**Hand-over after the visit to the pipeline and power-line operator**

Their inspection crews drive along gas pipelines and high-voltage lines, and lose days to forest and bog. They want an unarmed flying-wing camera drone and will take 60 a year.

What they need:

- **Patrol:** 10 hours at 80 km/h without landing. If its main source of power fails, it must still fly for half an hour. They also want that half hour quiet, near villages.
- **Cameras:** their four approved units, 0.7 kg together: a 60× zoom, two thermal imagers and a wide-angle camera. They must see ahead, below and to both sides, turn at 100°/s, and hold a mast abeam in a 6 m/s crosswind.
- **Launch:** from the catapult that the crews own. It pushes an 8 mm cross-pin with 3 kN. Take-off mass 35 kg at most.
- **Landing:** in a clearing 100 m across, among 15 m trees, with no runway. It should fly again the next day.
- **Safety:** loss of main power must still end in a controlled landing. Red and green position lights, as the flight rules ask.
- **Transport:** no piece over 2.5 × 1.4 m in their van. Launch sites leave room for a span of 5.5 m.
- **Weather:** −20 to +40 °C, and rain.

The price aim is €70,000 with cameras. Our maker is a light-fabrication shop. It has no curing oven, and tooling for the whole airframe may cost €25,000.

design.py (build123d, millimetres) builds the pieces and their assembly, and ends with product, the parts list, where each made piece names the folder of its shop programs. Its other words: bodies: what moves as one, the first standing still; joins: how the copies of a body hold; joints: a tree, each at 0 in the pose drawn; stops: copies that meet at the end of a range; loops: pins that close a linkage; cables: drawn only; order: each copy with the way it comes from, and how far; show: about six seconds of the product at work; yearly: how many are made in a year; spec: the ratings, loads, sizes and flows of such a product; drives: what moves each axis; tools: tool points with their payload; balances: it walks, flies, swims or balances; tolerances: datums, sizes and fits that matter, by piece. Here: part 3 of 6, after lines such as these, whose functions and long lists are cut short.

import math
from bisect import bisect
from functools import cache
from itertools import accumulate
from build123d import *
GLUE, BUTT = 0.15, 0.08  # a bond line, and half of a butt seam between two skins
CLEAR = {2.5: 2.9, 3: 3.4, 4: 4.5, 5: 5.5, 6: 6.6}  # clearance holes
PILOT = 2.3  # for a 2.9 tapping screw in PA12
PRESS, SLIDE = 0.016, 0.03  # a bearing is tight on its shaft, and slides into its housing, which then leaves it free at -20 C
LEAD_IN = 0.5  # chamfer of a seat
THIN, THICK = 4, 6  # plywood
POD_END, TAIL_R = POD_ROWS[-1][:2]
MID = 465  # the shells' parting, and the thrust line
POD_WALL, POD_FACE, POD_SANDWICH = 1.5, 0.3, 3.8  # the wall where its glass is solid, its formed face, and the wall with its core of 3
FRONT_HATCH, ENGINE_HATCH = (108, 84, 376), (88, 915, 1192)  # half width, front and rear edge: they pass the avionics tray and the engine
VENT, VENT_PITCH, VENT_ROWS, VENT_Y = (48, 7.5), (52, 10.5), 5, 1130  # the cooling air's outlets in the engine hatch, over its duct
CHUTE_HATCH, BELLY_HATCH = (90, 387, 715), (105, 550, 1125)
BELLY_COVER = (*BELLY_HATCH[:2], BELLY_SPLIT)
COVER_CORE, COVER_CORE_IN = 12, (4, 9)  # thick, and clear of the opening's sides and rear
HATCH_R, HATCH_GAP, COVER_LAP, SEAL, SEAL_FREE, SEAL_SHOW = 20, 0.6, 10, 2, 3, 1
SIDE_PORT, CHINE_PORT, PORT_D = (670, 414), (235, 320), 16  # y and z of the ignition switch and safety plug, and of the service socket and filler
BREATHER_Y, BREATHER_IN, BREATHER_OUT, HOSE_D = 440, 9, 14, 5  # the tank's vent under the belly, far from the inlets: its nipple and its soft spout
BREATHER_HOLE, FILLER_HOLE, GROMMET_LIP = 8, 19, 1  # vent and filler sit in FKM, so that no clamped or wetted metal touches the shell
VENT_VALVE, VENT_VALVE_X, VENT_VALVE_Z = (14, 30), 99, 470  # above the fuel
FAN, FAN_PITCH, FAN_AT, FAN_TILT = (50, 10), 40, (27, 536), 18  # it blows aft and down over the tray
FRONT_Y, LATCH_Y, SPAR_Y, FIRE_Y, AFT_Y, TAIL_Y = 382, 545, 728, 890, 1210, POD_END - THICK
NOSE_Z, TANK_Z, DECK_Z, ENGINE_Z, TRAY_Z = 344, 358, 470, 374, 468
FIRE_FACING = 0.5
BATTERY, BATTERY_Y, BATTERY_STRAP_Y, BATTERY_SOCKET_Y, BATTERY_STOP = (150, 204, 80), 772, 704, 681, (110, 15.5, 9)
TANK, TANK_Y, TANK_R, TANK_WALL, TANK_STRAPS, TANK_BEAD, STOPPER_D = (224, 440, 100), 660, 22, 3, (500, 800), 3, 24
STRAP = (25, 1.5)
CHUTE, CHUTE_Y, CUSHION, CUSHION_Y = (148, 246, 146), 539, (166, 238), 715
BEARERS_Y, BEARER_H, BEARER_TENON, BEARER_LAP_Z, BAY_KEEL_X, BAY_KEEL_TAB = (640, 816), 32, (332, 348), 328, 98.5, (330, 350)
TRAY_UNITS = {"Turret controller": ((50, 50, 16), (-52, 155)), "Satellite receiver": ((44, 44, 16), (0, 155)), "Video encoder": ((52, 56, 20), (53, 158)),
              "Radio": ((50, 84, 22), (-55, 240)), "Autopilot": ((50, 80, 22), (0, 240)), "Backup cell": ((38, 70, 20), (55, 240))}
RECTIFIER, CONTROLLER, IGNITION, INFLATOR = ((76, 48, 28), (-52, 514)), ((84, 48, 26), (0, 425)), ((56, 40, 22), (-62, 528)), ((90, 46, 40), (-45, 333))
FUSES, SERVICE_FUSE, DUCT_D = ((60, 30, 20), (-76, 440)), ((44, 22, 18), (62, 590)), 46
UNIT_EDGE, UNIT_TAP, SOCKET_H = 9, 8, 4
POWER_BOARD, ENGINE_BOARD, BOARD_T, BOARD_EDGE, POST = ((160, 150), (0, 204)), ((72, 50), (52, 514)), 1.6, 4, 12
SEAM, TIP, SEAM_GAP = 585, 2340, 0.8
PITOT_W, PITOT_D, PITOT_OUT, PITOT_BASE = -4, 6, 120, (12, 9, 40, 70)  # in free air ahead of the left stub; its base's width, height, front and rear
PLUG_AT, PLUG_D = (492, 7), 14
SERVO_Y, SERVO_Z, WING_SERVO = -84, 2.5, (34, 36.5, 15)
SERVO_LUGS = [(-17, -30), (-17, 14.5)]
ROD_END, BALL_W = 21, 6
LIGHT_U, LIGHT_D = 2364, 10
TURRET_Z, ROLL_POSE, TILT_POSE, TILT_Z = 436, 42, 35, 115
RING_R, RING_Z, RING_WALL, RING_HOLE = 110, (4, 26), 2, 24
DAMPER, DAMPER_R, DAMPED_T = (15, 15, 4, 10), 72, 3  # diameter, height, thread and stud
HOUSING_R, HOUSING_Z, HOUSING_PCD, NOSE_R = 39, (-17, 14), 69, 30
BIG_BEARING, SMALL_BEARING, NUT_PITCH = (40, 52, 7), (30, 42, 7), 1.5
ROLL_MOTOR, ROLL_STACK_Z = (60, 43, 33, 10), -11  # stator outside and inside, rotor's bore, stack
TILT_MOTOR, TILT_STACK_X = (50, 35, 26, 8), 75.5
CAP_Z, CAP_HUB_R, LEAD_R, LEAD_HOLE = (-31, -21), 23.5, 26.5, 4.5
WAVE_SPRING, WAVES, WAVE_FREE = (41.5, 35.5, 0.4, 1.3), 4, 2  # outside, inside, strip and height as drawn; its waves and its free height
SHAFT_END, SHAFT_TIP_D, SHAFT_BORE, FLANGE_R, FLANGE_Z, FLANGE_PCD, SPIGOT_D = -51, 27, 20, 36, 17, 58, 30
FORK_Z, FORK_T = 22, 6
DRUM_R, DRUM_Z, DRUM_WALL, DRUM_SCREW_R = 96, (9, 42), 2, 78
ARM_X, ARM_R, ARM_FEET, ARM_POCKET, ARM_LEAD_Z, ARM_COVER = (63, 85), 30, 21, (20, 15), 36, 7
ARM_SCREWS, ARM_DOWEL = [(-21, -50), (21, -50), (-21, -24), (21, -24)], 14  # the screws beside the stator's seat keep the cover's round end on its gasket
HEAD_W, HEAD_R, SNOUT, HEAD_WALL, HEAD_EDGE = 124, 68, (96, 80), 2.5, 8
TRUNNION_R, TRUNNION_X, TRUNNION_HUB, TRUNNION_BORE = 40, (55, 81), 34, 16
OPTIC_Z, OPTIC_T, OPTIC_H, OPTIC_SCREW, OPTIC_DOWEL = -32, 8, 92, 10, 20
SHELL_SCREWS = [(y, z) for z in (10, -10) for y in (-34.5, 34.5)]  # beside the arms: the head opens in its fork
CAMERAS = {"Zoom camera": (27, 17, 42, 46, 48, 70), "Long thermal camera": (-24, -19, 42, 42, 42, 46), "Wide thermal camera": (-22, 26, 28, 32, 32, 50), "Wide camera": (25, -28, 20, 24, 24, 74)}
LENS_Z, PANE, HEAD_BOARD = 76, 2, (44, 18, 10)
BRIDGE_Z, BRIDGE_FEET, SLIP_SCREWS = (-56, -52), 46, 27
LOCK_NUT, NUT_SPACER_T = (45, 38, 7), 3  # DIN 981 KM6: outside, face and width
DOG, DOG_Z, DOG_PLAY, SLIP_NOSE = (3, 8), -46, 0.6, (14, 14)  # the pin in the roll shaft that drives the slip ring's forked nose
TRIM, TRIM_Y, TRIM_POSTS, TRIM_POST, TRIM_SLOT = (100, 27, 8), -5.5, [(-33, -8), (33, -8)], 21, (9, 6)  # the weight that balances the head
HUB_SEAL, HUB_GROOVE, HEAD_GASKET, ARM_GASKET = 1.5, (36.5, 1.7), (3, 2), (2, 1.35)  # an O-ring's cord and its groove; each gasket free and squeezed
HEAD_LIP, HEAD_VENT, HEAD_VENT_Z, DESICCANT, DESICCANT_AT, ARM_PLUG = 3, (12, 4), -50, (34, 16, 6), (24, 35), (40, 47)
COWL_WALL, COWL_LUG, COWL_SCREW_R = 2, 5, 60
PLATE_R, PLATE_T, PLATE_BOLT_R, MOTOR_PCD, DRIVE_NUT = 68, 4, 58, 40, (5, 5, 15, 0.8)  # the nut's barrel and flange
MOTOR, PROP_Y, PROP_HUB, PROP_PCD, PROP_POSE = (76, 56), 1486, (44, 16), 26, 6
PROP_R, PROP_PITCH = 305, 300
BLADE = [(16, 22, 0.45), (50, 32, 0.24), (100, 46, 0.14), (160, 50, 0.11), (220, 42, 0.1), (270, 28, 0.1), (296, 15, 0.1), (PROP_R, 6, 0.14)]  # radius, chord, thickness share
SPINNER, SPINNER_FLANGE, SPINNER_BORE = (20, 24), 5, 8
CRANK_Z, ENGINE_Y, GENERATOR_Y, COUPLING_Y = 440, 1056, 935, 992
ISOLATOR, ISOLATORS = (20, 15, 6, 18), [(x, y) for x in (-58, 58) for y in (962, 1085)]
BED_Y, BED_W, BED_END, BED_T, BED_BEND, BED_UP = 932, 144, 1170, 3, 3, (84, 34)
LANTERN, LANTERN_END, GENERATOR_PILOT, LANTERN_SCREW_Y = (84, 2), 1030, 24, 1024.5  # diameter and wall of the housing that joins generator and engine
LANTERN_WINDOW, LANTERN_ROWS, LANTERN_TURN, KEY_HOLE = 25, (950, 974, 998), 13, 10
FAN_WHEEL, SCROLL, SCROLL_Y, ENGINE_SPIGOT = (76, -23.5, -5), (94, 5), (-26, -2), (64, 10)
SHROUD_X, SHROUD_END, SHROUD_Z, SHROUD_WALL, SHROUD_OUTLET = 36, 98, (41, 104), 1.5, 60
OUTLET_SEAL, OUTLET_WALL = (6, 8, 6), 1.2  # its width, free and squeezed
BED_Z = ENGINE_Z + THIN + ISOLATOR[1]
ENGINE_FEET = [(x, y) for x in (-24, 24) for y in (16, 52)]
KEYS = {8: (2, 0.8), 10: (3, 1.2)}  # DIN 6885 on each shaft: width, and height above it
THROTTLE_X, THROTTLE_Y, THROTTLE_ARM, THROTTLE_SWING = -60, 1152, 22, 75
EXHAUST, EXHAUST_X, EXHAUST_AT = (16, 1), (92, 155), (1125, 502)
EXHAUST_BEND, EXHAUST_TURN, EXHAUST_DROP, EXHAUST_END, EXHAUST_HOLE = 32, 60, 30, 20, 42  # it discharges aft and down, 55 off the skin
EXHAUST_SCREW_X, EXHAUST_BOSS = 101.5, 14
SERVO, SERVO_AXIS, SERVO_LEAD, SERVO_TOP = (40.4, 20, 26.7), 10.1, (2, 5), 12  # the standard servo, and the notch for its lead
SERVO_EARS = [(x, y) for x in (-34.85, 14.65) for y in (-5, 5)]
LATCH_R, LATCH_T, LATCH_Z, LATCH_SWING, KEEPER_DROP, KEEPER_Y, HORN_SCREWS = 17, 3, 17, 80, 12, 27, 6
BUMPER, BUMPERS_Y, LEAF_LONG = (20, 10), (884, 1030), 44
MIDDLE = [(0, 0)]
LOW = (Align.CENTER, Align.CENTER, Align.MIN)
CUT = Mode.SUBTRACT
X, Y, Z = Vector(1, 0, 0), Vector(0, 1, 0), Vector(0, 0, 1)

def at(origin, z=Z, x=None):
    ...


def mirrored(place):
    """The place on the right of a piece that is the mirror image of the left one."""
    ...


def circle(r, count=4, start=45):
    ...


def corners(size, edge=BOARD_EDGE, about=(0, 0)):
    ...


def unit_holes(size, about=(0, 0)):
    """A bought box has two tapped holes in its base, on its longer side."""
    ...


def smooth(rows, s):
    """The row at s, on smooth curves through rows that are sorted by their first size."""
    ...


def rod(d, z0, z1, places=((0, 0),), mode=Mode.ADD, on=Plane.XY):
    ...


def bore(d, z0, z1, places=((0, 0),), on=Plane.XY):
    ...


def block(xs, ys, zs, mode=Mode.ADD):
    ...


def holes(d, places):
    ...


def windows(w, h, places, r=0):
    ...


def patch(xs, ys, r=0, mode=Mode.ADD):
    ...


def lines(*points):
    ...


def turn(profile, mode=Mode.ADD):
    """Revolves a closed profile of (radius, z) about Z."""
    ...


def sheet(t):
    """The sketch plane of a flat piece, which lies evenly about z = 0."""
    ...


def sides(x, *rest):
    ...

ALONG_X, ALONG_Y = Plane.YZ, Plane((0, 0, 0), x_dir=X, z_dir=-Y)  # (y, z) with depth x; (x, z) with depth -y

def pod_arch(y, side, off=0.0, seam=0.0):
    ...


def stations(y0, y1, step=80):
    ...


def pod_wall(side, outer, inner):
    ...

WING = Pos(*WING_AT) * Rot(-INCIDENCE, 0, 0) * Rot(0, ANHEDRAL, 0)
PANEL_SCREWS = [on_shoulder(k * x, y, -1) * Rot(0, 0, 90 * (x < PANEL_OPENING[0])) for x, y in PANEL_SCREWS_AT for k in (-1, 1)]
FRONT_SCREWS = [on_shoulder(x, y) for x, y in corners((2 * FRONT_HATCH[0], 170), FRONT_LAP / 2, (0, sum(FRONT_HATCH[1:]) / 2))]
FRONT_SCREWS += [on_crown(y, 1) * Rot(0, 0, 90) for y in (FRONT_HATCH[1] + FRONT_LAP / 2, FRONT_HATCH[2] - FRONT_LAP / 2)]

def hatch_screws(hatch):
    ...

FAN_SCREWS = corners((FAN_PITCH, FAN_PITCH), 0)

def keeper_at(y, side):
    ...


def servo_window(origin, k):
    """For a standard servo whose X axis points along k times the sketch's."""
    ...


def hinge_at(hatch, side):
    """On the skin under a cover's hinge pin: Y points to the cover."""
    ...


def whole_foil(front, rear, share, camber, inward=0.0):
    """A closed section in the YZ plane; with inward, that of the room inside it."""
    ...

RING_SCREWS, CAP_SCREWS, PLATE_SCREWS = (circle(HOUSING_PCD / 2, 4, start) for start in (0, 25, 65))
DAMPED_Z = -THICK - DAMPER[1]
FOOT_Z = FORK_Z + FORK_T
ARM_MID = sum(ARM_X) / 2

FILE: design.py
def ring_profile():
    z0, z1 = RING_Z
    return [(NOSE_R + 0.05, z0), (RING_R - 0.5, z0), (RING_R, z0 + 0.5), (RING_R, z1 - 1.5), (RING_R - 1.5, z1), (RING_R - RING_WALL, z1), (RING_R - RING_WALL, z0 + RING_WALL), (NOSE_R + 0.05, z0 + RING_WALL)]


def make_turret_ring():
    with BuildPart() as ring:
        turn(ring_profile())
        bore(CLEAR[3], 0, 10, RING_SCREWS)
        bore(RING_HOLE, 0, 10, circle(DAMPER_R, 8))  # clear the dampers' nuts, and save weight
    return ring.part


def housing_profiles():
    """Outside and inside, each from the front to the rear."""
    z0, z1 = HOUSING_Z
    seat, stator, shoulder = (BIG_BEARING[1] + SLIDE) / 2, ROLL_MOTOR[0] / 2 + 0.02, ROLL_STACK_Z + ROLL_MOTOR[3]
    outside = [(NOSE_R - 0.5, z1), (NOSE_R, z1 - 0.5), (NOSE_R, RING_Z[0]), (HOUSING_R, RING_Z[0]), (HOUSING_R, z0)]
    inside = [(seat - 2, z1), (seat - 2, z1 - 2), (seat, z1 - 2), (seat, z1 - 2 - BIG_BEARING[2]), (stator - 1.5, RING_Z[0] - 1), (stator - 1.5, shoulder), (stator, shoulder), (stator, z0 + 0.5), (stator + 0.5, z0)]
    return outside, inside


def make_roll_housing():
    outside, inside = housing_profiles()
    with BuildPart() as housing:
        turn(outside + inside[::-1])
        bore(3, RING_Z[0] - 8, RING_Z[0], RING_SCREWS)  # tapped M3
        bore(3, HOUSING_Z[0], HOUSING_Z[0] + 9, CAP_SCREWS + PLATE_SCREWS)
    return housing.part


def cap_profiles():
    z0, z1 = CAP_Z
    seat, face, pilot = (SMALL_BEARING[1] + SLIDE) / 2, HOUSING_Z[0], ROLL_MOTOR[0] / 2
    outside = [(pilot - 0.4, face + 1.5), (pilot, face + 1.1), (pilot, face), (HOUSING_R, face), (HOUSING_R, z1), (CAP_HUB_R, z1), (CAP_HUB_R, z0 + 0.5), (CAP_HUB_R - 0.5, z0)]
    inside = [(seat + 0.5, face + 1.5), (seat, face + 1), (seat, z0 + 1), (seat - 1.5, z0 + 1), (seat - 1.5, z0)]  # the rear bearing floats on a wave spring
    return outside, inside


def make_roll_cap():
    outside, inside = cap_profiles()
    with BuildPart() as cap:
        turn(outside + inside[::-1])
        bore(CLEAR[3], CAP_Z[1], HOUSING_Z[0], CAP_SCREWS + PLATE_SCREWS)
        bore(LEAD_HOLE, CAP_Z[1], 0, [(0, LEAD_R)])
    return cap.part


FRONT_BEARING_Z, REAR_BEARING_Z = HOUSING_Z[1] - 2 - BIG_BEARING[2], CAP_Z[0] + 2
NUT_Z = REAR_BEARING_Z - NUT_SPACER_T - LOCK_NUT[2]
ROTOR_FOOT, ROTOR_TOP = ROLL_STACK_Z - 2, ROLL_STACK_Z + ROLL_MOTOR[3] + 2


def shaft_profile():
    """The outside, from the front to the rear."""
    big, rotor, small, tip = (BIG_BEARING[0] + PRESS) / 2, ROLL_MOTOR[2] / 2 - 0.015, (SMALL_BEARING[0] + PRESS) / 2, SHAFT_TIP_D / 2 - 0.015
    front, thread = FRONT_BEARING_Z + BIG_BEARING[2], SMALL_BEARING[0] / 2
    return [(SPIGOT_D / 2 - 0.5, FORK_Z + 3), (SPIGOT_D / 2 - 0.02, FORK_Z + 2.5), (SPIGOT_D / 2 - 0.02, FORK_Z), (FLANGE_R, FORK_Z), (FLANGE_R, FLANGE_Z), (big + 2, FLANGE_Z), (big + 2, front), (big, front),
            (big, FRONT_BEARING_Z + 0.8), (big - 0.5, FRONT_BEARING_Z + 0.3), (rotor, FRONT_BEARING_Z + 0.3), (rotor, ROTOR_FOOT + 0.8), (rotor - 0.5, ROTOR_FOOT + 0.3), (small, ROTOR_FOOT + 0.3),
            (small, REAR_BEARING_Z + 1.5), (thread, REAR_BEARING_Z + 1), (thread, NUT_Z - 1), (tip, NUT_Z - 2.5), (tip, SHAFT_END + 0.5), (tip - 0.5, SHAFT_END)]


def make_roll_shaft():
    outside = shaft_profile()
    with BuildPart() as shaft:
        turn(outside + [(SHAFT_BORE / 2, outside[-1][1]), (SHAFT_BORE / 2, outside[0][1])])
        bore(3, FLANGE_Z, FORK_Z, circle(FLANGE_PCD / 2))  # tapped M3
        bore(DOG[0], 0, SHAFT_TIP_D, [(0, DOG_Z)], ALONG_Y)  # reamed
    return shaft.part


# The lock nut draws front bearing, spacers, rotor and rear bearing together. Each spacer: its outside from front to rear, and its bore
FRONT_SPACER = [(21.2, FRONT_BEARING_Z), (21.2, ROTOR_TOP + 1.5), (19, ROTOR_TOP + 1.5), (19, ROTOR_TOP)], ROLL_MOTOR[2] + 0.2
REAR_SPACER = [(19, ROTOR_FOOT), (19, ROTOR_FOOT - 2), (17, ROTOR_FOOT - 2), (17, REAR_BEARING_Z + SMALL_BEARING[2])], SMALL_BEARING[0] + 0.2
NUT_SPACER = [(17, REAR_BEARING_Z), (17, REAR_BEARING_Z - NUT_SPACER_T)], SMALL_BEARING[0] + 0.2  # it passes the cap's lip and the wave spring, which the nut can't


def spacer(outside, d):
    with BuildPart() as ring:
        turn(outside + [(d / 2, outside[-1][1]), (d / 2, outside[0][1])])
    return ring.part


def make_front_spacer():
    return spacer(*FRONT_SPACER)


def make_rear_spacer():
    return spacer(*REAR_SPACER)


def make_nut_spacer():
    return spacer(*NUT_SPACER)


def make_damped_plate():
    with BuildPart() as plate:
        with BuildSketch(sheet(DAMPED_T)):
            Circle(BRIDGE_FEET + 8)
            for angle in (45, 135):
                SlotCenterToCenter(2 * DAMPER_R, 22, rotation=angle)
            holes(2 * CAP_HUB_R + 0.4, [(0, 0)])
            windows(9, 12, [(0, LEAD_R)], 3)
            holes(CLEAR[4], circle(DAMPER_R))
            holes(CLEAR[3], PLATE_SCREWS)
            holes(6.5, CAP_SCREWS)
            holes(3, sides(BRIDGE_FEET, 0))  # tapped M3
        extrude(amount=DAMPED_T)
    return plate.part


def make_encoder_bridge():
    z0, z1 = BRIDGE_Z
    foot = DAMPED_Z - DAMPED_T
    with BuildPart() as bridge:
        rod(46, z0, z1)
        block((-BRIDGE_FEET + 5, BRIDGE_FEET - 5), (-7, 7), BRIDGE_Z)
        for k in (-1, 1):
            block((k * (BRIDGE_FEET - 9), k * (BRIDGE_FEET - 5)), (-7, 7), (z0, foot))
            block((k * (BRIDGE_FEET - 6), k * (BRIDGE_FEET + 6)), (-7, 7), (foot - 3, foot))
        rod(7, z0, z0 + 9, sides(SLIP_SCREWS, 0))
        bore(SHAFT_BORE + 2, z0, z1)
        bore(CLEAR[3], foot - 3, foot, sides(BRIDGE_FEET, 0))
        bore(PILOT, z0, z0 + 9, sides(SLIP_SCREWS, 0))
    return bridge.part


ARM_SCREW_PLACES = [(x, y) for x in (-ARM_MID, ARM_MID) for y in (-ARM_FEET, ARM_FEET)]
ARM_DOWELS = [(ARM_MID, ARM_DOWEL), (-ARM_MID, -ARM_DOWEL)]
DRUM_SCREWS = circle(DRUM_SCREW_R, 2, 90)


def make_fork_plate():
    with BuildPart() as plate:
        with BuildSketch(sheet(FORK_T)):
            RectangleRounded(2 * ARM_X[1], 2 * ARM_R, 6)
            SlotCenterToCenter(2 * DRUM_SCREW_R, 18, rotation=90)
            Circle(FLANGE_R + 4)
            holes(SPIGOT_D, [(0, 0)])
            holes(CLEAR[3], circle(FLANGE_PCD / 2) + DRUM_SCREWS)
            holes(CLEAR[4], ARM_SCREW_PLACES)
            holes(4, ARM_DOWELS)
            windows(16, 34, sides(48, 0), 6)
        extrude(amount=FORK_T)
    return plate.part


def make_drum():
    z0, z1 = DRUM_Z
    with BuildPart() as drum:
        rod(2 * DRUM_R, z0, z1)
        fillet(drum.edges().sort_by(Axis.Z)[-1], 5)
        with BuildPart(mode=CUT) as room:
            rod(2 * (DRUM_R - DRUM_WALL), z0, z1 - DRUM_WALL)
            fillet(room.edges().sort_by(Axis.Z)[-1], 5 - DRUM_WALL)
        rod(9, FOOT_Z, z1 - 1, DRUM_SCREWS)
        bore(PILOT, FOOT_Z, z1 - 3, DRUM_SCREWS)
        for k in (-1, 1):
            block((k * (ARM_X[0] - 0.4), k * (ARM_X[1] + 0.4)), (-ARM_R - 0.4, ARM_R + 0.4), (FOOT_Z, z1), CUT)
    return drum.part


def arm_outline(foot):
    with BuildSketch() as outline:
        Circle(ARM_R)
        patch((-ARM_R, ARM_R), (foot - TILT_Z, 0))
    return outline.sketch


def arm_bores():
    """Diameter and floor of the stator's seat, the room for its windings, the bearing's seat and the lip."""
    return [(TILT_MOTOR[0] + 0.04, TILT_STACK_X), (TILT_MOTOR[0] - 2, ARM_X[0] + 1 + SMALL_BEARING[2]), (SMALL_BEARING[1] + SLIDE, ARM_X[0] + 0.8), (SMALL_BEARING[1] - 3, ARM_X[0])]


def arm_mouths():
    stator, windings, bearing, _ = arm_bores()
    return [(stator[0], ARM_X[1]), (bearing[0], windings[1])]


def arm_pocket():
    with BuildSketch() as pocket:
        patch((-ARM_POCKET[0] / 2, ARM_POCKET[0] / 2), (FOOT_Z + 3 - TILT_Z, -16), 5.5)
    return pocket.sketch


def make_fork_arm():
    foot = Plane((0, FOOT_Z - TILT_Z, 0), x_dir=-X, z_dir=Y)
    with BuildPart() as arm:
        extrude(arm_outline(FOOT_Z).moved(Pos(0, 0, ARM_X[0])), ARM_X[1] - ARM_X[0], dir=Z)
        for d, floor in arm_bores():
            bore(d, floor, ARM_X[1])
        for d, mouth in arm_mouths():
            turn([(0, mouth), (d / 2 + LEAD_IN, mouth), (d / 2 - LEAD_IN, mouth - 2 * LEAD_IN), (0, mouth - 2 * LEAD_IN)], CUT)
        extrude(arm_pocket().moved(Pos(0, 0, ARM_X[1])), ARM_POCKET[1] - 2, dir=-Z, mode=CUT)
        bore(9, *ARM_X, [(0, ARM_LEAD_Z + 0.5 - TILT_Z)])
        bore(3, ARM_X[1] - 7, ARM_X[1], ARM_SCREWS)  # tapped M3
        bore(4, 0, 10, sides(ARM_FEET, ARM_MID), foot)  # tapped M4
        bore(4, 0, 7, [(-ARM_DOWEL, ARM_MID)], foot)  # dowel
    return arm.part


def arm_gasket_outline(grow=0.0):
    with BuildSketch() as outline:
        add(arm_outline(DRUM_Z[1] + 0.3))
        offset(amount=grow - 1.2, kind=Kind.INTERSECTION)
        holes(TILT_MOTOR[0] + 1.4 - 2 * grow, MIDDLE)
        patch((grow - ARM_POCKET[0] / 2 - 0.2, ARM_POCKET[0] / 2 + 0.2 - grow), (ARM_PLUG[1] + grow - 0.2 - TILT_Z, 0), mode=CUT)
        holes(7.4 - 2 * grow, ARM_SCREWS)
    return outline.sketch


def make_arm_cover():
    x0, x1 = ARM_X[1], ARM_X[1] + ARM_COVER
    with BuildPart() as cover:
        extrude(arm_outline(DRUM_Z[1] + 0.3).moved(Pos(0, 0, x0)), ARM_COVER, dir=Z)
        fillet(cover.edges().group_by(Axis.Z)[-1], 4)
        bore(TILT_MOTOR[0] + 1, x0, x1 - 2)
        block((-ARM_POCKET[0] / 2, ARM_POCKET[0] / 2), (ARM_PLUG[1] - TILT_Z, 0), (x0, x1 - 2), CUT)
        extrude(arm_gasket_outline(0.25).moved(Pos(0, 0, x0)), ARM_GASKET[1], dir=Z, mode=CUT)
        bore(CLEAR[3], x0, x1, ARM_SCREWS)
        bore(6.2, x0 + 3, x1, ARM_SCREWS)
    return cover.part


def arm_gasket():
    with BuildPart() as gasket:
        extrude(arm_gasket_outline().moved(Pos(0, 0, ARM_X[1] + 0.02)), ARM_GASKET[0], dir=Z)
    return gasket.part


def arm_plug():
    """Silicone, poured round the leads flush with the arm's face: it shuts the pocket against the drum."""
    with BuildPart() as plug:
        block((0.05 - ARM_POCKET[0] / 2, ARM_POCKET[0] / 2 - 0.05), [z - TILT_Z for z in ARM_PLUG], (ARM_X[1] - ARM_POCKET[1] + 2.05, ARM_X[1] - 0.02))
    return plug.part


SHELL_X = HEAD_W / 2 - HEAD_WALL
OPTIC_SCREWS, OPTIC_DOWELS = (sides(y, OPTIC_Z + OPTIC_T / 2) for y in (OPTIC_SCREW, OPTIC_DOWEL))


def trunnion_profile():
    """The outside, from the tip to the flange."""
    x0, x1 = TRUNNION_X
    seat, rotor, hub, shoulder = (SMALL_BEARING[0] + PRESS) / 2, TILT_MOTOR[2] / 2 - 0.015, TRUNNION_HUB / 2, TILT_STACK_X - 2
    return [(rotor - 0.5, x1), (rotor, x1 - 0.5), (rotor, shoulder), (seat - 0.5, shoulder), (seat, shoulder - 0.5), (seat, ARM_X[0] + 1), (hub, ARM_X[0] + 1), (hub, SHELL_X), (TRUNNION_R, SHELL_X), (TRUNNION_R, x0)]


def countersink(places, z, on=Plane.XY):
    """For ISO 10642 M3, with its head flush at z."""
    with Locations(*[on.location * Pos(x, y, z - 1.9) for x, y in places]):
        Cone(1.5, 3.4, 1.9, align=LOW, mode=CUT)


def make_trunnion():
    with BuildPart() as trunnion:
        turn(trunnion_profile() + [(TRUNNION_BORE / 2, x) for x in TRUNNION_X])
        bore(3, TRUNNION_X[0], SHELL_X, SHELL_SCREWS)  # tapped M3
        bore(CLEAR[3], TRUNNION_X[0], SHELL_X, OPTIC_SCREWS)
        countersink(OPTIC_SCREWS, SHELL_X)
        bore(3, TRUNNION_X[0], SHELL_X, OPTIC_DOWELS)  # reamed
    return trunnion.part


# Between a tilt bearing and the bonded rotor or encoder ring. The outer rings are bonded where they settle, 0.2 off the arms' lips, so no length of the head loads them
TILT_SPACER = [(16.8, TILT_STACK_X - 2), (16.8, ARM_X[0] + 1 + SMALL_BEARING[2])], SMALL_BEARING[0] + 0.2


def make_tilt_spacer():
    return spacer(*TILT_SPACER)


def camera_screws(name):
    x, y, _, w, *_ = CAMERAS[name]
    return [(x + k * (w / 2 - 6), y) for k in (-1, 1)]


def optical_outline(stock=0.0):
    with BuildSketch(sheet(OPTIC_T)) as outline:
        RectangleRounded(2 * (TRUNNION_X[0] + stock), OPTIC_H, 10)
        windows(26, 10, [(-TRUNNION_X[0], 0)], 4)  # the camera lead
        holes(CLEAR[3], [p for name in CAMERAS for p in camera_screws(name)])
        holes(6, [camera[:2] for camera in CAMERAS.values()])  # their leads
        holes(3, TRIM_POSTS)  # tapped M3
    return outline.sketch


def make_optical_frame():
    """Both ends are milled in one set-up. The trunnions are screwed on in line, and the two dowel holes of each are reamed through both pieces."""
    with BuildPart() as frame:
        extrude(optical_outline(), OPTIC_T, dir=Z)
        for k in (-1, 1):
            bore(3, k * TRUNNION_X[0], k * (TRUNNION_X[0] - 8), sides(OPTIC_SCREW, 0), ALONG_X)  # tapped M3
            bore(3, k * TRUNNION_X[0], k * (TRUNNION_X[0] - 6), sides(OPTIC_DOWEL, 0), ALONG_X)  # reamed
    return frame.part


def make_trim_weight():
    """It brings the head's centre of gravity onto the tilt axis: across by its slots, and along by shims under it."""
    with BuildPart() as weight:
        with BuildSketch(sheet(TRIM[2])):
            with Locations((0, TRIM_Y)):
                RectangleRounded(*TRIM[:2], 4)
            with Locations(*TRIM_POSTS):
                SlotOverall(*TRIM_SLOT, rotation=90, mode=CUT)
        extrude(amount=TRIM[2])
    return weight.part


@cache
def head_body(inward):
    """A barrel about X with a square snout along Z."""
    half, r = HEAD_W / 2 - inward, HEAD_EDGE - inward
    with BuildPart() as body:
        with BuildSketch(ALONG_X.offset(-half)) as side:
            Circle(HEAD_R - inward)
            patch((inward - SNOUT[0] / 2, SNOUT[0] / 2 - inward), (0, SNOUT[1] - inward))
            rows = side.vertices().group_by(Axis.Y)
            fillet(rows[-1], r + 1)
            fillet(side.vertices().filter_by(lambda v: abs(math.hypot(v.X, v.Y) - HEAD_R + inward) < 0.01 and v.Y > 20), 12 + inward)
        extrude(amount=2 * half)
        fillet([e for f in body.faces().filter_by(Axis.X) for e in f.edges()], r)
    return body.part


def head_shell(side):
    """The front (1) or rear (-1) half; the rear one has a lip that enters the front one and presses the gasket there, which ends on each hub's O-ring."""
    with BuildPart() as shell:
        add(head_body(0))
        add(head_body(HEAD_WALL), mode=CUT)
        with BuildPart(mode=CUT):
            block((-100, 100), (-100, 100), (0, -side * 100))
            with BuildPart(mode=Mode.ADD if side > 0 else CUT):
                add(head_body(HEAD_WALL / 2 + 0.1 * -side))
                block((-100, 100), (-100, 100), (-1, HEAD_LIP + HEAD_GASKET[1] * (side > 0)), Mode.INTERSECT)
        bore(TRUNNION_HUB + 0.4, -100, 100, on=ALONG_X)
        bore(HUB_GROOVE[0], -SHELL_X - HUB_GROOVE[1], SHELL_X + HUB_GROOVE[1], on=ALONG_X)
        for k in (-1, 1):
            plane, screws = Plane((0, 0, 0), x_dir=Y * k, z_dir=X * k), [p for p in SHELL_SCREWS if p[1] * side > 0]
            bore(CLEAR[3], 0, 100, screws, plane)
            countersink(screws, HEAD_W / 2, plane)
    return shell.part


def make_head_front():
    with BuildPart() as front:
        add(head_shell(1))
        for x, y, d, *_ in CAMERAS.values():
            rod(d + 3, SNOUT[1] - 1, SNOUT[1] + 1.5, [(x, y)])
            bore(d + 0.2, SNOUT[1] - 1, SNOUT[1] + 2, [(x, y)])
            bore(d - 4, 60, SNOUT[1], [(x, y)])
    return front.part


def make_head_rear():
    with BuildPart() as rear:
        add(head_shell(-1))
        bore(HEAD_VENT[1], 0, HEAD_W, [(0, HEAD_VENT_Z)], ALONG_X)  # behind a membrane
    return rear.part


def head_gasket():
    """One of two, from hub to hub."""
    middle = HEAD_LIP + HEAD_GASKET[1] / 2
    with BuildPart() as gasket:
        add(head_body(HEAD_WALL / 2 - 0.05))
        add(head_body(HEAD_WALL - 0.05), mode=CUT)
        block((-100, 100), (0, 100), (middle - HEAD_GASKET[0] / 2, middle + HEAD_GASKET[0] / 2), Mode.INTERSECT)
        bore(TRUNNION_HUB + 2 * HUB_SEAL, -100, 100, on=ALONG_X)
    return gasket.part


# ---------------------------------------------------------------- propulsion and generator set

TAIL = at((0, POD_END, MID), Y, X)
PROP = at((0, PROP_Y, MID), Y, X) * Rot(0, 0, -PROP_POSE)


def make_motor_plate():
    with BuildPart() as plate:
        with BuildSketch(sheet(PLATE_T)):
            Circle(PLATE_R)
            holes(16, [(0, 0)])
            holes(CLEAR[4], circle(MOTOR_PCD / 2) + circle(PLATE_BOLT_R))
            holes(24, circle(36, 4, 0))  # cooling air and the motor's leads
            holes(3, sides(COWL_SCREW_R, 0))  # tapped M3
        extrude(amount=PLATE_T)
    return plate.part


def make_spinner():
    r, high = SPINNER
    with BuildPart() as spinner:
        with BuildSketch(Plane.XZ):
            with BuildLine():
                Polyline((0, high), (0, 0), (r, 0), (r, high - r))
                RadiusArc((r, high - r), (0, high), -r)
            make_face()
        revolve(axis=Axis.Z)
        bore(CLEAR[4], 0, high, circle(PROP_PCD / 2))
        bore(SPINNER_BORE, SPINNER_FLANGE, high, circle(PROP_PCD / 2))
    return spinner.part


def bed_base():
    """The bed's flat part as (x, y), from the start of its bend."""
    with BuildSketch() as base:
        patch((-BED_W / 2, BED_W / 2), (BED_Y + BED_BEND + 12, ENGINE_Y + 68), 8)
        patch((-BED_UP[0] / 2, BED_UP[0] / 2), (BED_Y + BED_BEND, BED_Y + 20))
        patch((THROTTLE_X - 23, THROTTLE_X + 43), (ENGINE_Y + 40, BED_END), 8)
        windows(64, 76, [(0, 1005)], 14)
        holes(CLEAR[6], ISOLATORS)
        holes(CLEAR[4], [(x, ENGINE_Y + y) for x, y in ENGINE_FEET])
        servo_window((THROTTLE_X, THROTTLE_Y), -1)
    return base.sketch


def bed_upright():
    """Its upright as (x, z), from the end of the bend."""
    crank = CRANK_Z - BED_Z
    with BuildSketch() as upright:
        patch((-BED_UP[0] / 2, BED_UP[0] / 2), (BED_T + BED_BEND, crank + BED_UP[1]))
        fillet(upright.vertices().group_by(Axis.Y)[-1], 20)
        holes(GENERATOR_PILOT, [(0, crank)])
        holes(CLEAR[4], [(x, crank + z) for x, z in circle(MOTOR_PCD / 2)])
    return upright.sketch


def make_engine_bed():
    centre = (BED_Y + BED_BEND, BED_T + BED_BEND)
    with BuildPart() as bed:
        extrude(bed_base(), BED_T, dir=Z)
        extrude(bed_upright().moved(ALONG_Y.offset(-BED_Y).location), BED_T, dir=-Y)
        with BuildSketch(ALONG_X.offset(-BED_UP[0] / 2)):
            with Locations(centre):
                Circle(BED_BEND + BED_T)
                Circle(BED_BEND, mode=CUT)
                Rectangle(20, 20, align=(Align.MAX, Align.MAX), mode=Mode.INTERSECT)
        extrude(amount=BED_UP[0])
    return bed.part


LANTERN_AT, LANTERN_R = at((0, BED_Y, CRANK_Z), Y, X), LANTERN[0] / 2 - LANTERN[1]
COUPLING_LONG, COUPLING_HUBS = 34, ((6, 8), (28, 10))  # each hub's middle, and its shaft
CLAMP_X, CLAMP_SEAT = -9, 4  # the screw that draws a hub's slit shut


def lantern_profiles():
    """Outside and inside, each from the mouth to the bed."""
    long, floor, outer, pilot = LANTERN_END - BED_Y, GENERATOR_Y - BED_Y, LANTERN[0] / 2, GENERATOR_PILOT / 2
    return [(outer, long), (outer, 0)], [(LANTERN_R + LEAD_IN, long), (LANTERN_R, long - LEAD_IN), (LANTERN_R, floor), (pilot + LEAD_IN, floor), (pilot, floor - LEAD_IN), (pilot, 0)]


def lantern_holes():
    """Place and diameter of the windows for the air and the coupling's first screw, of the way to its second, and of the two screw holes."""
    radial = lambda angle, y: Rot(0, 0, angle) * at((LANTERN[0] / 2, 0, y - BED_Y), X)
    second = at((LANTERN[0] / 2, -CLAMP_X, COUPLING_Y + COUPLING_HUBS[1][0] - BED_Y), X)
    return [*((radial(LANTERN_TURN + 60 * k + 30 * row, y), LANTERN_WINDOW) for row, y in zip((0, 1, 0), LANTERN_ROWS) for k in range(6)), (second, KEY_HOLE),
            *((radial(angle, LANTERN_SCREW_Y), CLEAR[3]) for angle in (90, 270))]


def make_lantern():
    """Both pilots are bored in one set-up: they put generator and crankshaft on one axis within 0.06, whatever the bed's bend. The engine's fan draws its air through it, over the generator."""
    outside, inside = lantern_profiles()
    with BuildPart() as lantern:
        turn(outside + inside[::-1])
        bore(CLEAR[4], 0, GENERATOR_Y - BED_Y, circle(MOTOR_PCD / 2))
        for place, d in lantern_holes():
            bore(d, -8, 1, on=Plane(place))
    return lantern.part


def outlet_outline(grow=0.0):
    """The opening in the top of the engine's shroud."""
    half = SHROUD_X - OUTLET_SEAL[0] / 2
    with BuildSketch() as outline:
        patch((-half - grow, half + grow), (ENGINE_Y + SHROUD_OUTLET - grow, ENGINE_Y + SHROUD_END - OUTLET_SEAL[0] / 2 + grow), 4 + grow)
    return outline.sketch


OUTLET_Z = CRANK_Z + SHROUD_Z[1] + OUTLET_SEAL[2]


def make_outlet_duct():
    """It hangs under the hatch's vents, and leads all the hot air from the shroud overboard; the bay keeps only air from the inlets."""
    half, reach = (VENT_PITCH[0] + VENT[0]) / 2 + 2, ((VENT_ROWS - 1) * VENT_PITCH[1] + VENT[1]) / 2 + 2

    def funnel(grow, under):
        flare = [outlet_outline(grow).wire().moved(Pos(0, 0, z)) for z in (OUTLET_Z - under, OUTLET_Z + 2)]
        mouth = [RectangleRounded(2 * (half + grow), 2 * (reach + grow), 4 + grow, mode=Mode.PRIVATE).wire().moved(Pos(0, VENT_Y, z)) for z in (OUTLET_Z + 28, OUTLET_Z + 60 + under)]
        return Solid.make_loft(flare + mouth, ruled=True)
    outside, inside = funnel(OUTLET_WALL * 1.3, 0), funnel(0, 1)
    with BuildPart() as duct:
        add(outside)
        extrude(outlet_outline(OUTLET_SEAL[0]).moved(Pos(0, 0, OUTLET_Z)), 1.5, dir=Z)
        add(inside, mode=CUT)
        add(pod_wall(1, 40, -POD_WALL - BUTT), mode=CUT)
    return duct.part


def outlet_seal():
    """It is stuck under the duct, and lets the engine shake."""
    with BuildPart() as seal:
        extrude((outlet_outline(OUTLET_SEAL[0]) - outlet_outline()).moved(Pos(0, 0, OUTLET_Z - 0.02)), OUTLET_SEAL[1], dir=-Z)
    return seal.part


EXHAUST_TOWARD = Vector(-math.cos(math.radians(EXHAUST_DROP)), math.sin(math.radians(EXHAUST_DROP)), 0)


def make_tail_pipe():
    turned = math.radians(EXHAUST_TURN)
    tangent = EXHAUST_BEND * math.tan(turned / 2)
    knee = Z * (EXHAUST_X[1] - EXHAUST_X[0] + tangent)
    with BuildPart() as pipe:
        with BuildLine() as path:
            FilletPolyline((0, 0, 0), knee, knee + (Z * math.cos(turned) + EXHAUST_TOWARD * math.sin(turned)) * (tangent + EXHAUST_END), radius=EXHAUST_BEND)
        with BuildSketch():
            Circle(EXHAUST[0] / 2)
            Circle(EXHAUST[0] / 2 - EXHAUST[1], mode=CUT)
        sweep(path=path.line)
        bore(CLEAR[4], 0, EXHAUST[0], [(0, EXHAUST_SCREW_X - EXHAUST_X[0])], ALONG_X)  # for the screw that keeps it in the silencer
    return pipe.part


# ---------------------------------------------------------------- bought parts

PITCH = {2.5: 0.45, 3: 0.5, 4: 0.7, 5: 0.8, 6: 1}

@cache
def screw(kind, d, long):
    """ISO4762, ISO7380, ISO10642, ISO4026, TAPPING or ROD, to the standard's sizes."""
    r, tip = d / 2, 0.12 * d
    wide, high = {3: (5.5, 3), 4: (7, 4), 5: (8.5, 5)}.get(d, (5.5, 2.4))
    head = {"ISO4762": [(r, 0), (wide / 2, 0), (wide / 2, 0.9 * high), (0.45 * wide, high), (0, high)],
            "ISO7380": [(r, 0), (0.95 * d, 0), (0.95 * d, 0.08 * d), (0.75 * d, 0.35 * d), (0.4 * d, 0.55 * d), (0, 0.55 * d)],
            "TAPPING": [(r, 0), (wide / 2, 0), (wide / 2, 1.4), (1.8, high), (0, high)],
            "ISO10642": [(r, -0.62 * d), (1.12 * d, 0), (0, 0)]}.get(kind, [(r, 0), (0, 0)])
    with BuildPart() as part:
        turn([(0, -long), (r - tip, -long), (r, tip - long), *head])
        if kind != "ROD":
            with BuildSketch(Plane.XY.offset(head[-1][1])):
                RegularPolygon(0.3 * d, 6, major_radius=False)
            extrude(amount=-0.35 * d, mode=CUT)
    return part.part


@cache
def hexagon(across, high, d, blind=0):
    """A nut, or a standoff tapped through or blind from both ends."""
    with BuildPart() as part:
        with BuildSketch():
            RegularPolygon(across / 2, 6, major_radius=False)
        extrude(amount=high)
        bore(d, 0, blind or high)
        if blind:
            bore(d, high - blind, high)
    return part.part


@cache
def disc(d, z0, z1, hole=0):
    with BuildPart() as part:
        rod(d, z0, z1)
        if hole:
            bore(hole, z0, z1)
    return part.part


@cache
def bearing_ring(size, outer):
    d, big, wide = size
    split = d + 0.36 * (big - d)
    return disc(big, 0, wide, split + 0.2) if outer else disc(split, 0, wide, d)


@cache
def buffer(size):
    d, high, thread, stud = size
    with BuildPart() as part:
        turn([(0, 0), (d / 2, 0), (d / 2, 2), (d / 2 - 1, high / 2), (d / 2, high - 2), (d / 2, high), (0, high)])
        rod(thread, -stud, high + stud)
    return part.part


def drive_nut():
    """Its flange lies under z = 0."""
    barrel, long, flange, t = DRIVE_NUT
    with BuildPart() as nut:
        turn([(2, -t), (flange / 2, -t), (flange / 2, 0), (barrel / 2, 0), (barrel / 2, long), (2, long)])
    return nut.part


def wave_spring():
    big, small, t, high = WAVE_SPRING
    wave = lambda d: Edge.make_spline([Vector(x, y, (high - t) * math.sin(k * math.pi * WAVES / 24) ** 2) for k, (x, y) in enumerate(circle(d / 2, 24, 0))], periodic=True, parameters=list(range(25)))
    with BuildPart() as spring:
        add(Solid.extrude(Face.make_surface_from_curves(wave(big), wave(small)), Z * t))
    return spring.part


def stator(size):
    big, gap, _, stack = size
    with BuildPart() as part:
        rod(big, 0, stack)
        rod(big - 4, -4, stack + 4)  # end windings
        bore(gap, 0, stack)
        bore(gap + 2.6, -4, 0)
        bore(gap + 2.6, stack, stack + 4)
    return part.part


def rotor(size):
    return disc(size[1] - 1.2, -2, size[3] + 2, size[2])


def slip_ring_body():
    with BuildPart() as body:
        with BuildSketch(Plane.XY.offset(-2)):
            SlotCenterToCenter(2 * SLIP_SCREWS, 12)
            Circle(15)
            holes(3.2, sides(SLIP_SCREWS, 0))
        extrude(amount=2)
        rod(25, -26, 0)
        bore(SHAFT_BORE, -20, 0)
    return body.part


def slip_ring_rotor():
    """Its nose hangs free in the roll shaft, and takes the dog in a slot; its leads end in a plug, so that the turret draws off forward."""
    d, long = SLIP_NOSE
    with BuildPart() as part:
        rod(SHAFT_BORE - 0.1, -19, 0)
        rod(d, 0, long)
        block((-(DOG[0] + DOG_PLAY) / 2, (DOG[0] + DOG_PLAY) / 2), (-d, DOG[1] - SHAFT_TIP_D / 2 + 1), (DOG_Z - BRIDGE_Z[0] - DOG[0], long), CUT)
    return part.part


def o_ring(d, cord):
    with BuildPart() as ring:
        Torus((d + cord) / 2, cord / 2)
    return ring.part


def trim_post():
    """Its stud lies under z = 0."""
    with BuildPart() as post:
        add(hexagon(5.5, TRIM_POST, 3, 9))
        rod(3, -6, 9)
    return post.part


def fan():
    size, thick = FAN
    with BuildPart() as part:
        with BuildSketch():
            RectangleRounded(size, size, 4)
            holes(size - 2, MIDDLE)
            holes(3.2, FAN_SCREWS)
            Circle(0.24 * size)
        extrude(amount=thick)
        with PolarLocations(0.36 * size, 7):
            with Locations((0, 0, thick / 2)):
                Box(0.3 * size, 9, 0.8, rotation=(40, 0, 0))
    return part.part


def camera(name):
    x, y, d, w, h, long = CAMERAS[name]
    with BuildPart() as body:
        with BuildSketch():
            RectangleRounded(w, h, 4)
        extrude(amount=long)
        top = LENS_Z - OPTIC_Z - OPTIC_T
        turn([(0, long), (d * 0.36, long), (d / 2 - 2, top - 10), (d / 2 - 2, top), (d / 2 - 4, top), (0, top - 2)])
        bore(3, 0, 6, [(p[0] - x, 0) for p in camera_screws(name)])
    return body.part


@cache
def unit(size, fins=0):
    """A bought box with a row of sockets on its top."""
    w, long, h = size
    with BuildPart() as box:
        with BuildSketch():
            RectangleRounded(w, long, 4)
        extrude(amount=h)
        for k in range(fins):
            y = (k + 0.5) * long / fins - long / 2
            if abs(y) > 7:
                block((-w, w), (y - 1.5, y + 1.5), (h - 12, h), CUT)
        block((5 - w / 2, w / 2 - 5), (-5, 5), (h, h + SOCKET_H))
        bore(3, 0, min(UNIT_TAP, h - 2), unit_holes(size))
    return box.part


def pack(size, r):
    with BuildPart() as part:
        Box(*size, align=LOW)
        fillet(part.edges(), r)
    return part.part


def battery():
    with BuildPart() as part:
        add(pack(BATTERY, 4))
        block((-60, 60), (BATTERY_SOCKET_Y - BATTERY_Y - 7, BATTERY_SOCKET_Y - BATTERY_Y + 7), (BATTERY[2], BATTERY[2] + SOCKET_H))
    return part.part


def cushion():
    """Folded, it fills the bay from the tank floor and its bearers to the belly cover's core."""
    half, y0, y1 = CUSHION[0] / 2, CUSHION_Y - CUSHION[1] / 2, CUSHION_Y + CUSHION[1] / 2
    with BuildPart() as bag:
        add(Solid.make_loft([Wire([pod_arch(y, 1), *lines(pod_arch(y, 1) @ 1, (under := pod_arch(y, -1, SEAL - COVER_CORE - GLUE)) @ 1), under, *lines(under @ 0, pod_arch(y, 1) @ 0)]) for y in stations(y0 - 20, y1 + 20, 60)]))
        with BuildSketch():
            patch((-half, half), (y0, y1), 20)
        extrude(amount=TANK_Z, mode=Mode.INTERSECT)
        for y in (SPAR_Y, *BEARERS_Y):
            block((-MID, MID), (y - 0.5, y + THICK + 0.5), (TANK_Z - BEARER_H - 0.5, TANK_Z), CUT)
    return bag.part


def strap(w, h, r):
    """A loop round w by h, with corners of r on top."""
    with BuildPart() as loop:
        with BuildSketch(ALONG_Y.offset(-STRAP[0] / 2)):
            for off, mode in ((STRAP[1], Mode.ADD), (0, CUT)):
                with BuildSketch(mode=mode) as ring:
                    patch((-w / 2 - off, w / 2 + off), (-off, h + off))
                    fillet(ring.vertices().group_by(Axis.Y)[-1], r + off)
        extrude(amount=STRAP[0])
    return loop.part


def stopper():
    """As tightened: its rubber swells in the hole and under the tank's wall."""
    with BuildPart() as part:
        turn([(0, -9), (STOPPER_D / 2 - 0.5, -9), (STOPPER_D / 2 + 1.5, -TANK_WALL - 2), (STOPPER_D / 2 + 0.4, -TANK_WALL - 0.3), (STOPPER_D / 2 + 0.4, 0), (0, 0)])
        rod(STOPPER_D + 8, 0, 3)
        rod(5, 3, 12, [(-8, 0), (0, 0), (8, 0)])
    return part.part


@cache
def port(proud):
    """A round panel fitting, its flange on z = 0."""
    with BuildPart() as part:
        turn([(0, -16), (PORT_D / 2, -16), (PORT_D / 2, 0.1), (11, 0.1), (11, 1), (9.5, 2), (6.5, 2), (6, proud), (0, proud)])
    return part.part


def grommet_profile(hole, inside):
    """The outside of a grommet in the pod's wall, from its inner lip to its outer; inside is the gap that the wall's curve leaves."""
    r, under = hole / 2, -POD_WALL - inside
    return [(r + 1, under - 1.2), (r + 1, under), (r + 0.1, under), (r + 0.1, 0.02), (r + 2.5, 0.02), (r + 2.5, GROMMET_LIP)]


def tank_vent():
    """Its spout lets drops go clear of the skin, and bends under the cushion."""
    outside = grommet_profile(BREATHER_HOLE, 0.1)
    with BuildPart() as part:
        turn([(1.2, -BREATHER_IN), (HOSE_D / 2, -BREATHER_IN), (HOSE_D / 2, outside[0][1]), *outside, (HOSE_D / 2, GROMMET_LIP), (HOSE_D / 2, BREATHER_OUT), (1.2, BREATHER_OUT)])
    return part.part


def filler_grommet():
    outside = grommet_profile(FILLER_HOLE, 0.8)
    with BuildPart() as part:
        turn([(PORT_D / 2 - 0.1, outside[0][1]), *outside, (PORT_D / 2 - 0.1, GROMMET_LIP)])
    return part.part


def vent_valve():
    """It stands on its inlet; its flat back lies on the frame."""
    d, high = VENT_VALVE
    with BuildPart() as part:
        rod(d - 1, 0, high)
        block((-d / 2, d / 2), (-d / 2, 0), (4, high - 4))
        rod(HOSE_D, -6, high + 6)
    return part.part


def pitot():
    wide, high, front, rear = PITOT_BASE
    with BuildPart() as part:
        turn([(0, -front), (PITOT_D / 2, -front), (PITOT_D / 2, PITOT_OUT - 6), (1.5, PITOT_OUT), (0.8, PITOT_OUT), (0.8, PITOT_OUT - 10), (0, PITOT_OUT - 10)])
        block((-wide / 2, wide / 2), (-high / 2, high / 2), (-rear, -front))
        bore(1, -PITOT_D, PITOT_D, [(0, PITOT_OUT - 40)], ALONG_X)  # static holes
    return part.part


def bumper():
    d, high = BUMPER
    with BuildPart() as part:
        turn([(0, 0.05), (d / 2, 0.05), (d / 2 - 1, high / 2), (d / 4, high - 0.6), (0, high)])
    return part.part


def wing_socket():
    """Its contacts float: the plug has many times the play of the joiner, and takes no load."""
    with BuildPart() as part:
        turn([(0, -16), (PLUG_D / 2, -16), (PLUG_D / 2, 0), (5.6, 0), (5.6, -9), (3, -9), (3, SEAM_GAP - 8.5), (0, SEAM_GAP - 8.5)])
    return part.part


def wing_plug():
    with BuildPart() as part:
        turn([(0, -8.5), (4.4, -8.5), (5, -7.5), (5, 0), (PLUG_D / 2, 0), (PLUG_D / 2, 14), (0, 14)])
    return part.part


@cache
def tip_light():
    with BuildPart() as part:
        turn([(0, -12), (LIGHT_D / 2, -12), (LIGHT_D / 2, 2), (3.6, 5), (0, 6.5)])
    return part.part


@cache
def servo_case():
    """A standard servo: its ears lie on z = 0 and its shaft is the Z axis."""
    long, wide, deep = SERVO
    with BuildPart() as case:
        block((SERVO_AXIS - long, SERVO_AXIS), (-wide / 2, wide / 2), (-deep, 10))
        rod(13, 10, 11.6)
        block((SERVO_EARS[0][0] - 2.5, SERVO_EARS[-1][0] + 2.5), (-9, 9), (0, 2.5))
        bore(3.2, 0, 3, SERVO_EARS)  # its eyelets
        bore(6.1, SERVO_TOP - 6, SERVO_TOP)
    return case.part


def wing_servo_case():
    """A thin wing servo: its shaft is the X axis."""
    long, wide, thick = WING_SERVO
    with BuildPart() as case:
        block((-long, 0), (-26, wide - 26), (-thick / 2, thick / 2))
        with BuildSketch(sheet(2.5)):
            with Locations((SERVO_LUGS[0][0], (SERVO_LUGS[0][1] + SERVO_LUGS[1][1]) / 2)):
                SlotCenterToCenter(SERVO_LUGS[1][1] - SERVO_LUGS[0][1], 7.5, rotation=90)
            holes(3.2, SERVO_LUGS)
        extrude(amount=2.5)
        bore(6.1, -6, 0, on=ALONG_X)
    return case.part


@cache
def servo_arm(reach, shaft=(-5, 2)):
    """A shaft with an arm along X, tapped M3 at its tip; without a reach, with a disc for two screws."""
    with BuildPart() as arm:
        rod(6, *shaft)
        with BuildSketch(Plane.XY.offset(2)):
            if reach:
                with Locations((reach / 2, 0)):
                    SlotCenterToCenter(reach, 8)
            else:
                Circle(10)
            holes(3, [(reach, 0)] if reach else sides(HORN_SCREWS, 0))
        extrude(amount=3)
    return arm.part


@cache
def rod_end():
    """A female M3 rod end: the eye's axis is Z and the shank points along X."""
    with BuildPart() as body:
        rod(12, -2.25, 2.25)
        rod(6.5, 5.5, ROD_END, on=ALONG_X)
        bore(3, ROD_END - 10, ROD_END, on=ALONG_X)
        Sphere(4, mode=CUT)
    return body.part


@cache
def rod_ball():
    with BuildPart() as ball:
        Sphere(3.97)
        Box(10, 10, BALL_W, mode=Mode.INTERSECT)
        bore(3, -4, 4)
    return ball.part


def outrunner_base(long, pilot=0):
    """Base and wound stator, tapped M4 from below."""
    with BuildPart() as base:
        if pilot:
            rod(pilot - SLIDE, -2.5, 0)
        rod(MOTOR[0] - 6, 0, 10)
        rod(MOTOR[0] - 12, 10, long - 8)
        bore(12.1, -3, long)
        bore(4, 0, 8, circle(MOTOR_PCD / 2))
    return base.part


def outrunner_bell(long, boss, reach):
    r = MOTOR[0] / 2
    with BuildPart() as bell:
        turn([(0, 1), (6, 1), (6, long - 6), (r - 5, long - 6), (r - 5, 10.5), (r, 10.5), (r, long - 3), (r - 6, long), (boss / 2, long), (boss / 2, reach), (0, reach)])
        bore(10, long - 7, long, circle(r - 12, 6, 0))
        if boss > PROP_PCD:
            rod(10, reach, reach + 10)  # the propeller's pilot
            bore(4, reach - 12, reach, circle(PROP_PCD / 2))
        else:
            block((-KEYS[boss][0] / 2, KEYS[boss][0] / 2), (-boss / 2 - KEYS[boss][1], 0), (reach - 14, reach - 1))  # its key
    return bell.part


def propeller():
    def section(r, chord, share):
        twist = math.degrees(math.atan(PROP_PITCH / (2 * math.pi * max(r, 85)))) * min(r / 50, 1)
        return whole_foil(-0.45 * chord, 0.55 * chord, share, 0).moved(Pos(r, 0, PROP_HUB[1] / 2) * Rot(twist, 0, 0))
    blade = Solid.make_loft([section(r, *smooth(BLADE, r)) for r in (*range(BLADE[0][0], 290, 17), 297, PROP_R)])
    with BuildPart() as prop:
        rod(PROP_HUB[0], 0, PROP_HUB[1])
        add([blade, blade.rotate(Axis.Z, 180)])
        bore(10.05, 0, PROP_HUB[1])
        bore(4.2, 0, PROP_HUB[1], circle(PROP_PCD / 2))
    return prop.part


ENGINE = Pos(0, ENGINE_Y, CRANK_Z)
BARREL_Y, SILENCER = 38, (72, EXHAUST_AT[1] - CRANK_Z, 50)
PIPE_SCREW = at((EXHAUST_SCREW_X, EXHAUST_AT[0] - ENGINE_Y, SILENCER[1]), -Y, X)
SPINDLE_Y, ARM_Z = THROTTLE_Y - ENGINE_Y, BED_Z + BED_T + SERVO_TOP


ENGINE_SCREWS = [at((0, LANTERN_SCREW_Y - ENGINE_Y, 0), Z * k, X) for k in (1, -1)]


def engine_shroud():
    """The fan's housing with its spigot for the lantern, and the shroud: all the fan's air passes between the fins."""
    def body(inward):
        with BuildPart(mode=Mode.PRIVATE) as room:
            y0, y1, xs, top = SCROLL_Y[0] + inward, SCROLL_Y[1] - inward, (inward - SHROUD_X, SHROUD_X - inward), SHROUD_Z[1] - inward
            rod(SCROLL[0] - 2 * inward, -y0, -y1, [(0, SCROLL[1])], on=ALONG_Y)
            block(xs, (y0, y1), (0, top))
            block(xs, (y0, SHROUD_END - inward), (SHROUD_Z[0] + inward, top))
        return room.part
    eye, long = ENGINE_SPIGOT
    with BuildPart(mode=Mode.PRIVATE) as shroud:
        add(body(0))
        add(body(SHROUD_WALL), mode=CUT)
        rod(2 * LANTERN_R - SLIDE, -SCROLL_Y[0], long - SCROLL_Y[0], on=ALONG_Y)
        bore(eye, -SCROLL_Y[0] - SHROUD_WALL, long - SCROLL_Y[0], on=ALONG_Y)
        bore(KEY_HOLE, 0, SCROLL[0], [(COUPLING_Y + COUPLING_HUBS[1][0] - ENGINE_Y, CLAMP_X)], ALONG_X)
        for place in ENGINE_SCREWS:
            bore(3, eye / 2 - 1, LANTERN_R, on=Plane(place))
        extrude(outlet_outline().moved(Pos(0, -ENGINE_Y, SHROUD_Z[1])), SHROUD_WALL, dir=-Z, mode=CUT)
        block((SHROUD_X - 3, SHROUD_X), (BARREL_Y - 14.2, BARREL_Y + 14.2), (SILENCER[1] - 11.2, SILENCER[1] + 11.2), CUT)
    return shroud.part


def engine_case():
    with BuildPart() as case:
        rod(60, -75, 0, on=ALONG_Y)
        rod(30, 0, 4, on=ALONG_Y)
        block((-32, 32), (8, 67), (BED_Z + BED_T - CRANK_Z, -18))
        rod(44, 20, 104, [(0, BARREL_Y)])
        for z in range(44, 101, 4):  # cooling fins
            with BuildSketch(Plane.XY.offset(z)):
                with Locations((0, BARREL_Y)):
                    RectangleRounded(66, 66, 14)
            extrude(amount=1.2)
        add(engine_shroud())
        rod(14, 104, 122, [(0, BARREL_Y)])  # plug cap
        block((-15, 15), (74, 110), (-17, 17))  # carburettor
        rod(32, 15, 42, [(92, 0)], on=ALONG_X)  # air filter
        rod(30, -62, -6, [(-44, 8)], on=ALONG_Y)  # starter
        bore(10.1, -70, 4, on=ALONG_Y)
        bore(6.1, -17, 0, [(0, SPINDLE_Y)])
        bore(4, BED_Z + BED_T - CRANK_Z, BED_Z + BED_T - CRANK_Z + 10, ENGINE_FEET)
    return case.part


def silencer():
    x, z, d = SILENCER
    with BuildPart() as can:
        rod(d, -94, 16, [(x, z)], on=ALONG_Y)
        fillet(can.edges().filter_by(GeomType.CIRCLE), 8)
        block((33, x), (BARREL_Y - 14, BARREL_Y + 14), (z - 11, z + 11))
        rod(EXHAUST[0] + 4, x, EXHAUST_X[0] + 14, [(EXHAUST_AT[0] - ENGINE_Y, z)], on=ALONG_X)
        rod(8, 0, EXHAUST_BOSS, on=Plane(PIPE_SCREW))
        bore(4, 0, EXHAUST_BOSS, on=Plane(PIPE_SCREW))
        bore(EXHAUST[0] + 0.15, EXHAUST_X[0], 200, [(EXHAUST_AT[0] - ENGINE_Y, z)], ALONG_X)
    return can.part


def crankshaft():
    with BuildPart() as crank:
        rod(10, -68, 45, on=ALONG_Y)
        d, front, rear = FAN_WHEEL
        rod(d, -rear, 6 - rear, on=ALONG_Y)  # flywheel with the Hall sensor's magnet, and the fan's blades
        with Locations(*[ALONG_Y.location * Rot(0, 0, angle) * Pos(0.38 * d, 0, -(front + rear) / 2) for angle in range(0, 360, 24)]):
            Box(0.23 * d, 1.5, rear - front)
        block((-KEYS[10][0] / 2, KEYS[10][0] / 2), (-44, -31), (0, 5 + KEYS[10][1]))  # its key
    return crank.part


def coupling():
    """Two slit steel hubs, keyed and clamped, take the engine's reversing pulses without play."""
    with BuildPart() as part:
        rod(30, 0, COUPLING_LONG)
        rod(38, 12, 22)  # elastic ring
        with PolarLocations(26, 8, 22.5):
            with Locations((0, 0, 17)):
                Box(18, 1.5, 10, rotation=(25, 0, 0))  # fan blades
        for (z, d), (z0, z1) in zip(COUPLING_HUBS, ((0, 16), (18, COUPLING_LONG))):
            bore(d, z0, z1)
            block((0, d / 2 + KEYS[d][1] + 0.2), (-KEYS[d][0] / 2, KEYS[d][0] / 2), (z0, z1), CUT)
            block((-16, 0), (-0.6, 0.6), (z - 6, z + 6), CUT)
            for size, y0, y1 in ((4, -16, 0), (CLEAR[4], 0, CLAMP_SEAT), (7.6, CLAMP_SEAT, 16)):
                bore(size, -y0, -y1, [(CLAMP_X, z)], ALONG_Y)
    return part.part


def lock_nut():
    big, face, wide = LOCK_NUT
    with BuildPart() as nut:
        turn([(SMALL_BEARING[0] / 2, 0), (big / 2, 0), (big / 2, wide - 2), (face / 2, wide), (SMALL_BEARING[0] / 2, wide)])
        with PolarLocations(big / 2, 4):
            Box(4, 5, 20, mode=CUT)  # for the hook spanner
    return nut.part


def camera_hub():
    """The camera hub with its inertial sensor, on the back of the optical frame."""
    with BuildPart() as hub:
        Box(*HEAD_BOARD, align=(Align.CENTER, Align.CENTER, Align.MAX))
    return hub.part

# ---------------------------------------------------------------- where everything stands

def spots(place, points, z=0, down=False):
    """Places at points of a plane, for screws and nuts; down turns them over."""
    return [place * Pos(x, y, z) * Rot(180 * down, 0, 0) for x, y in points]


WORLD, UPRIGHT = Location(), ALONG_Y.location  # UPRIGHT: (x, z) on a frame, with depth -y
COVER_HINGES = [hinge_at(CHUTE_HATCH, 1), hinge_at(BELLY_COVER, -1)]
KEEPERS = [keeper_at(FRONT_Y, 1), keeper_at(LATCH_Y, -1)]
HATCH_SCREWS = hatch_screws(ENGINE_HATCH) + [p * Pos(0, 0, SEAL + POD_WALL) for p in FRONT_SCREWS + PANEL_SCREWS]
TRAY_TOP, TANK_TOP = TRAY_Z + THIN, TANK_Z + THIN + TANK[2]
TANK_AT = Pos(0, TANK_Y, TANK_TOP - TANK[2] / 2)
STOPPER_AT, VENT_VALVE_AT = TANK_AT * at((0, -TANK[1] / 2, 0), -Y, X), Pos(VENT_VALVE_X, FRONT_Y + THIN + VENT_VALVE[0] / 2, VENT_VALVE_Z)
DECK_TOP, FIRE_T = DECK_Z + THIN, THICK + FIRE_FACING
on_firewall = lambda x, z: at((x, FIRE_Y + FIRE_T, z), Y, X)
BOXES = {**{name: (size, Pos(x, y, TRAY_TOP), THIN) for name, (size, (x, y)) in TRAY_UNITS.items()},  # size, place, and the plate that it is screwed to
         "Motor controller": (CONTROLLER[0], at((CONTROLLER[1][0], AFT_Y + THIN, CONTROLLER[1][1]), Y, X), THIN),
         "Ignition module": (IGNITION[0], at((IGNITION[1][0], AFT_Y, IGNITION[1][1]), -Y, X), THIN),
         "Rectifier": (RECTIFIER[0], on_firewall(*RECTIFIER[1]), FIRE_T), "Fuse block": (FUSES[0], on_firewall(*FUSES[1]), FIRE_T),
         "Inflator": (INFLATOR[0], at((INFLATOR[1][0], FIRE_Y, INFLATOR[1][1]), -Y, X), FIRE_T),
         "Service fuse": (SERVICE_FUSE[0], at((SERVICE_FUSE[1][0], SPAR_Y, SERVICE_FUSE[1][1]), -Y, X), THICK)}
BOX_SCREWS = [s for size, p, t in BOXES.values() for s in spots(p, unit_holes(size), -t, True)]
THIN_SCREWS = 2 * sum(t == THIN for *_, t in BOXES.values())
BOARDS = [(POWER_BOARD[0], Pos(*POWER_BOARD[1], NOSE_Z + THIN), THIN), (ENGINE_BOARD[0], on_firewall(*ENGINE_BOARD[1]), FIRE_T)]
POST_SCREWS = [spots(p, corners(size), -t, True) for size, p, t in BOARDS]
RIGHT_WING = mirrored(WING)
OPTIC_FACE = OPTIC_Z + OPTIC_T
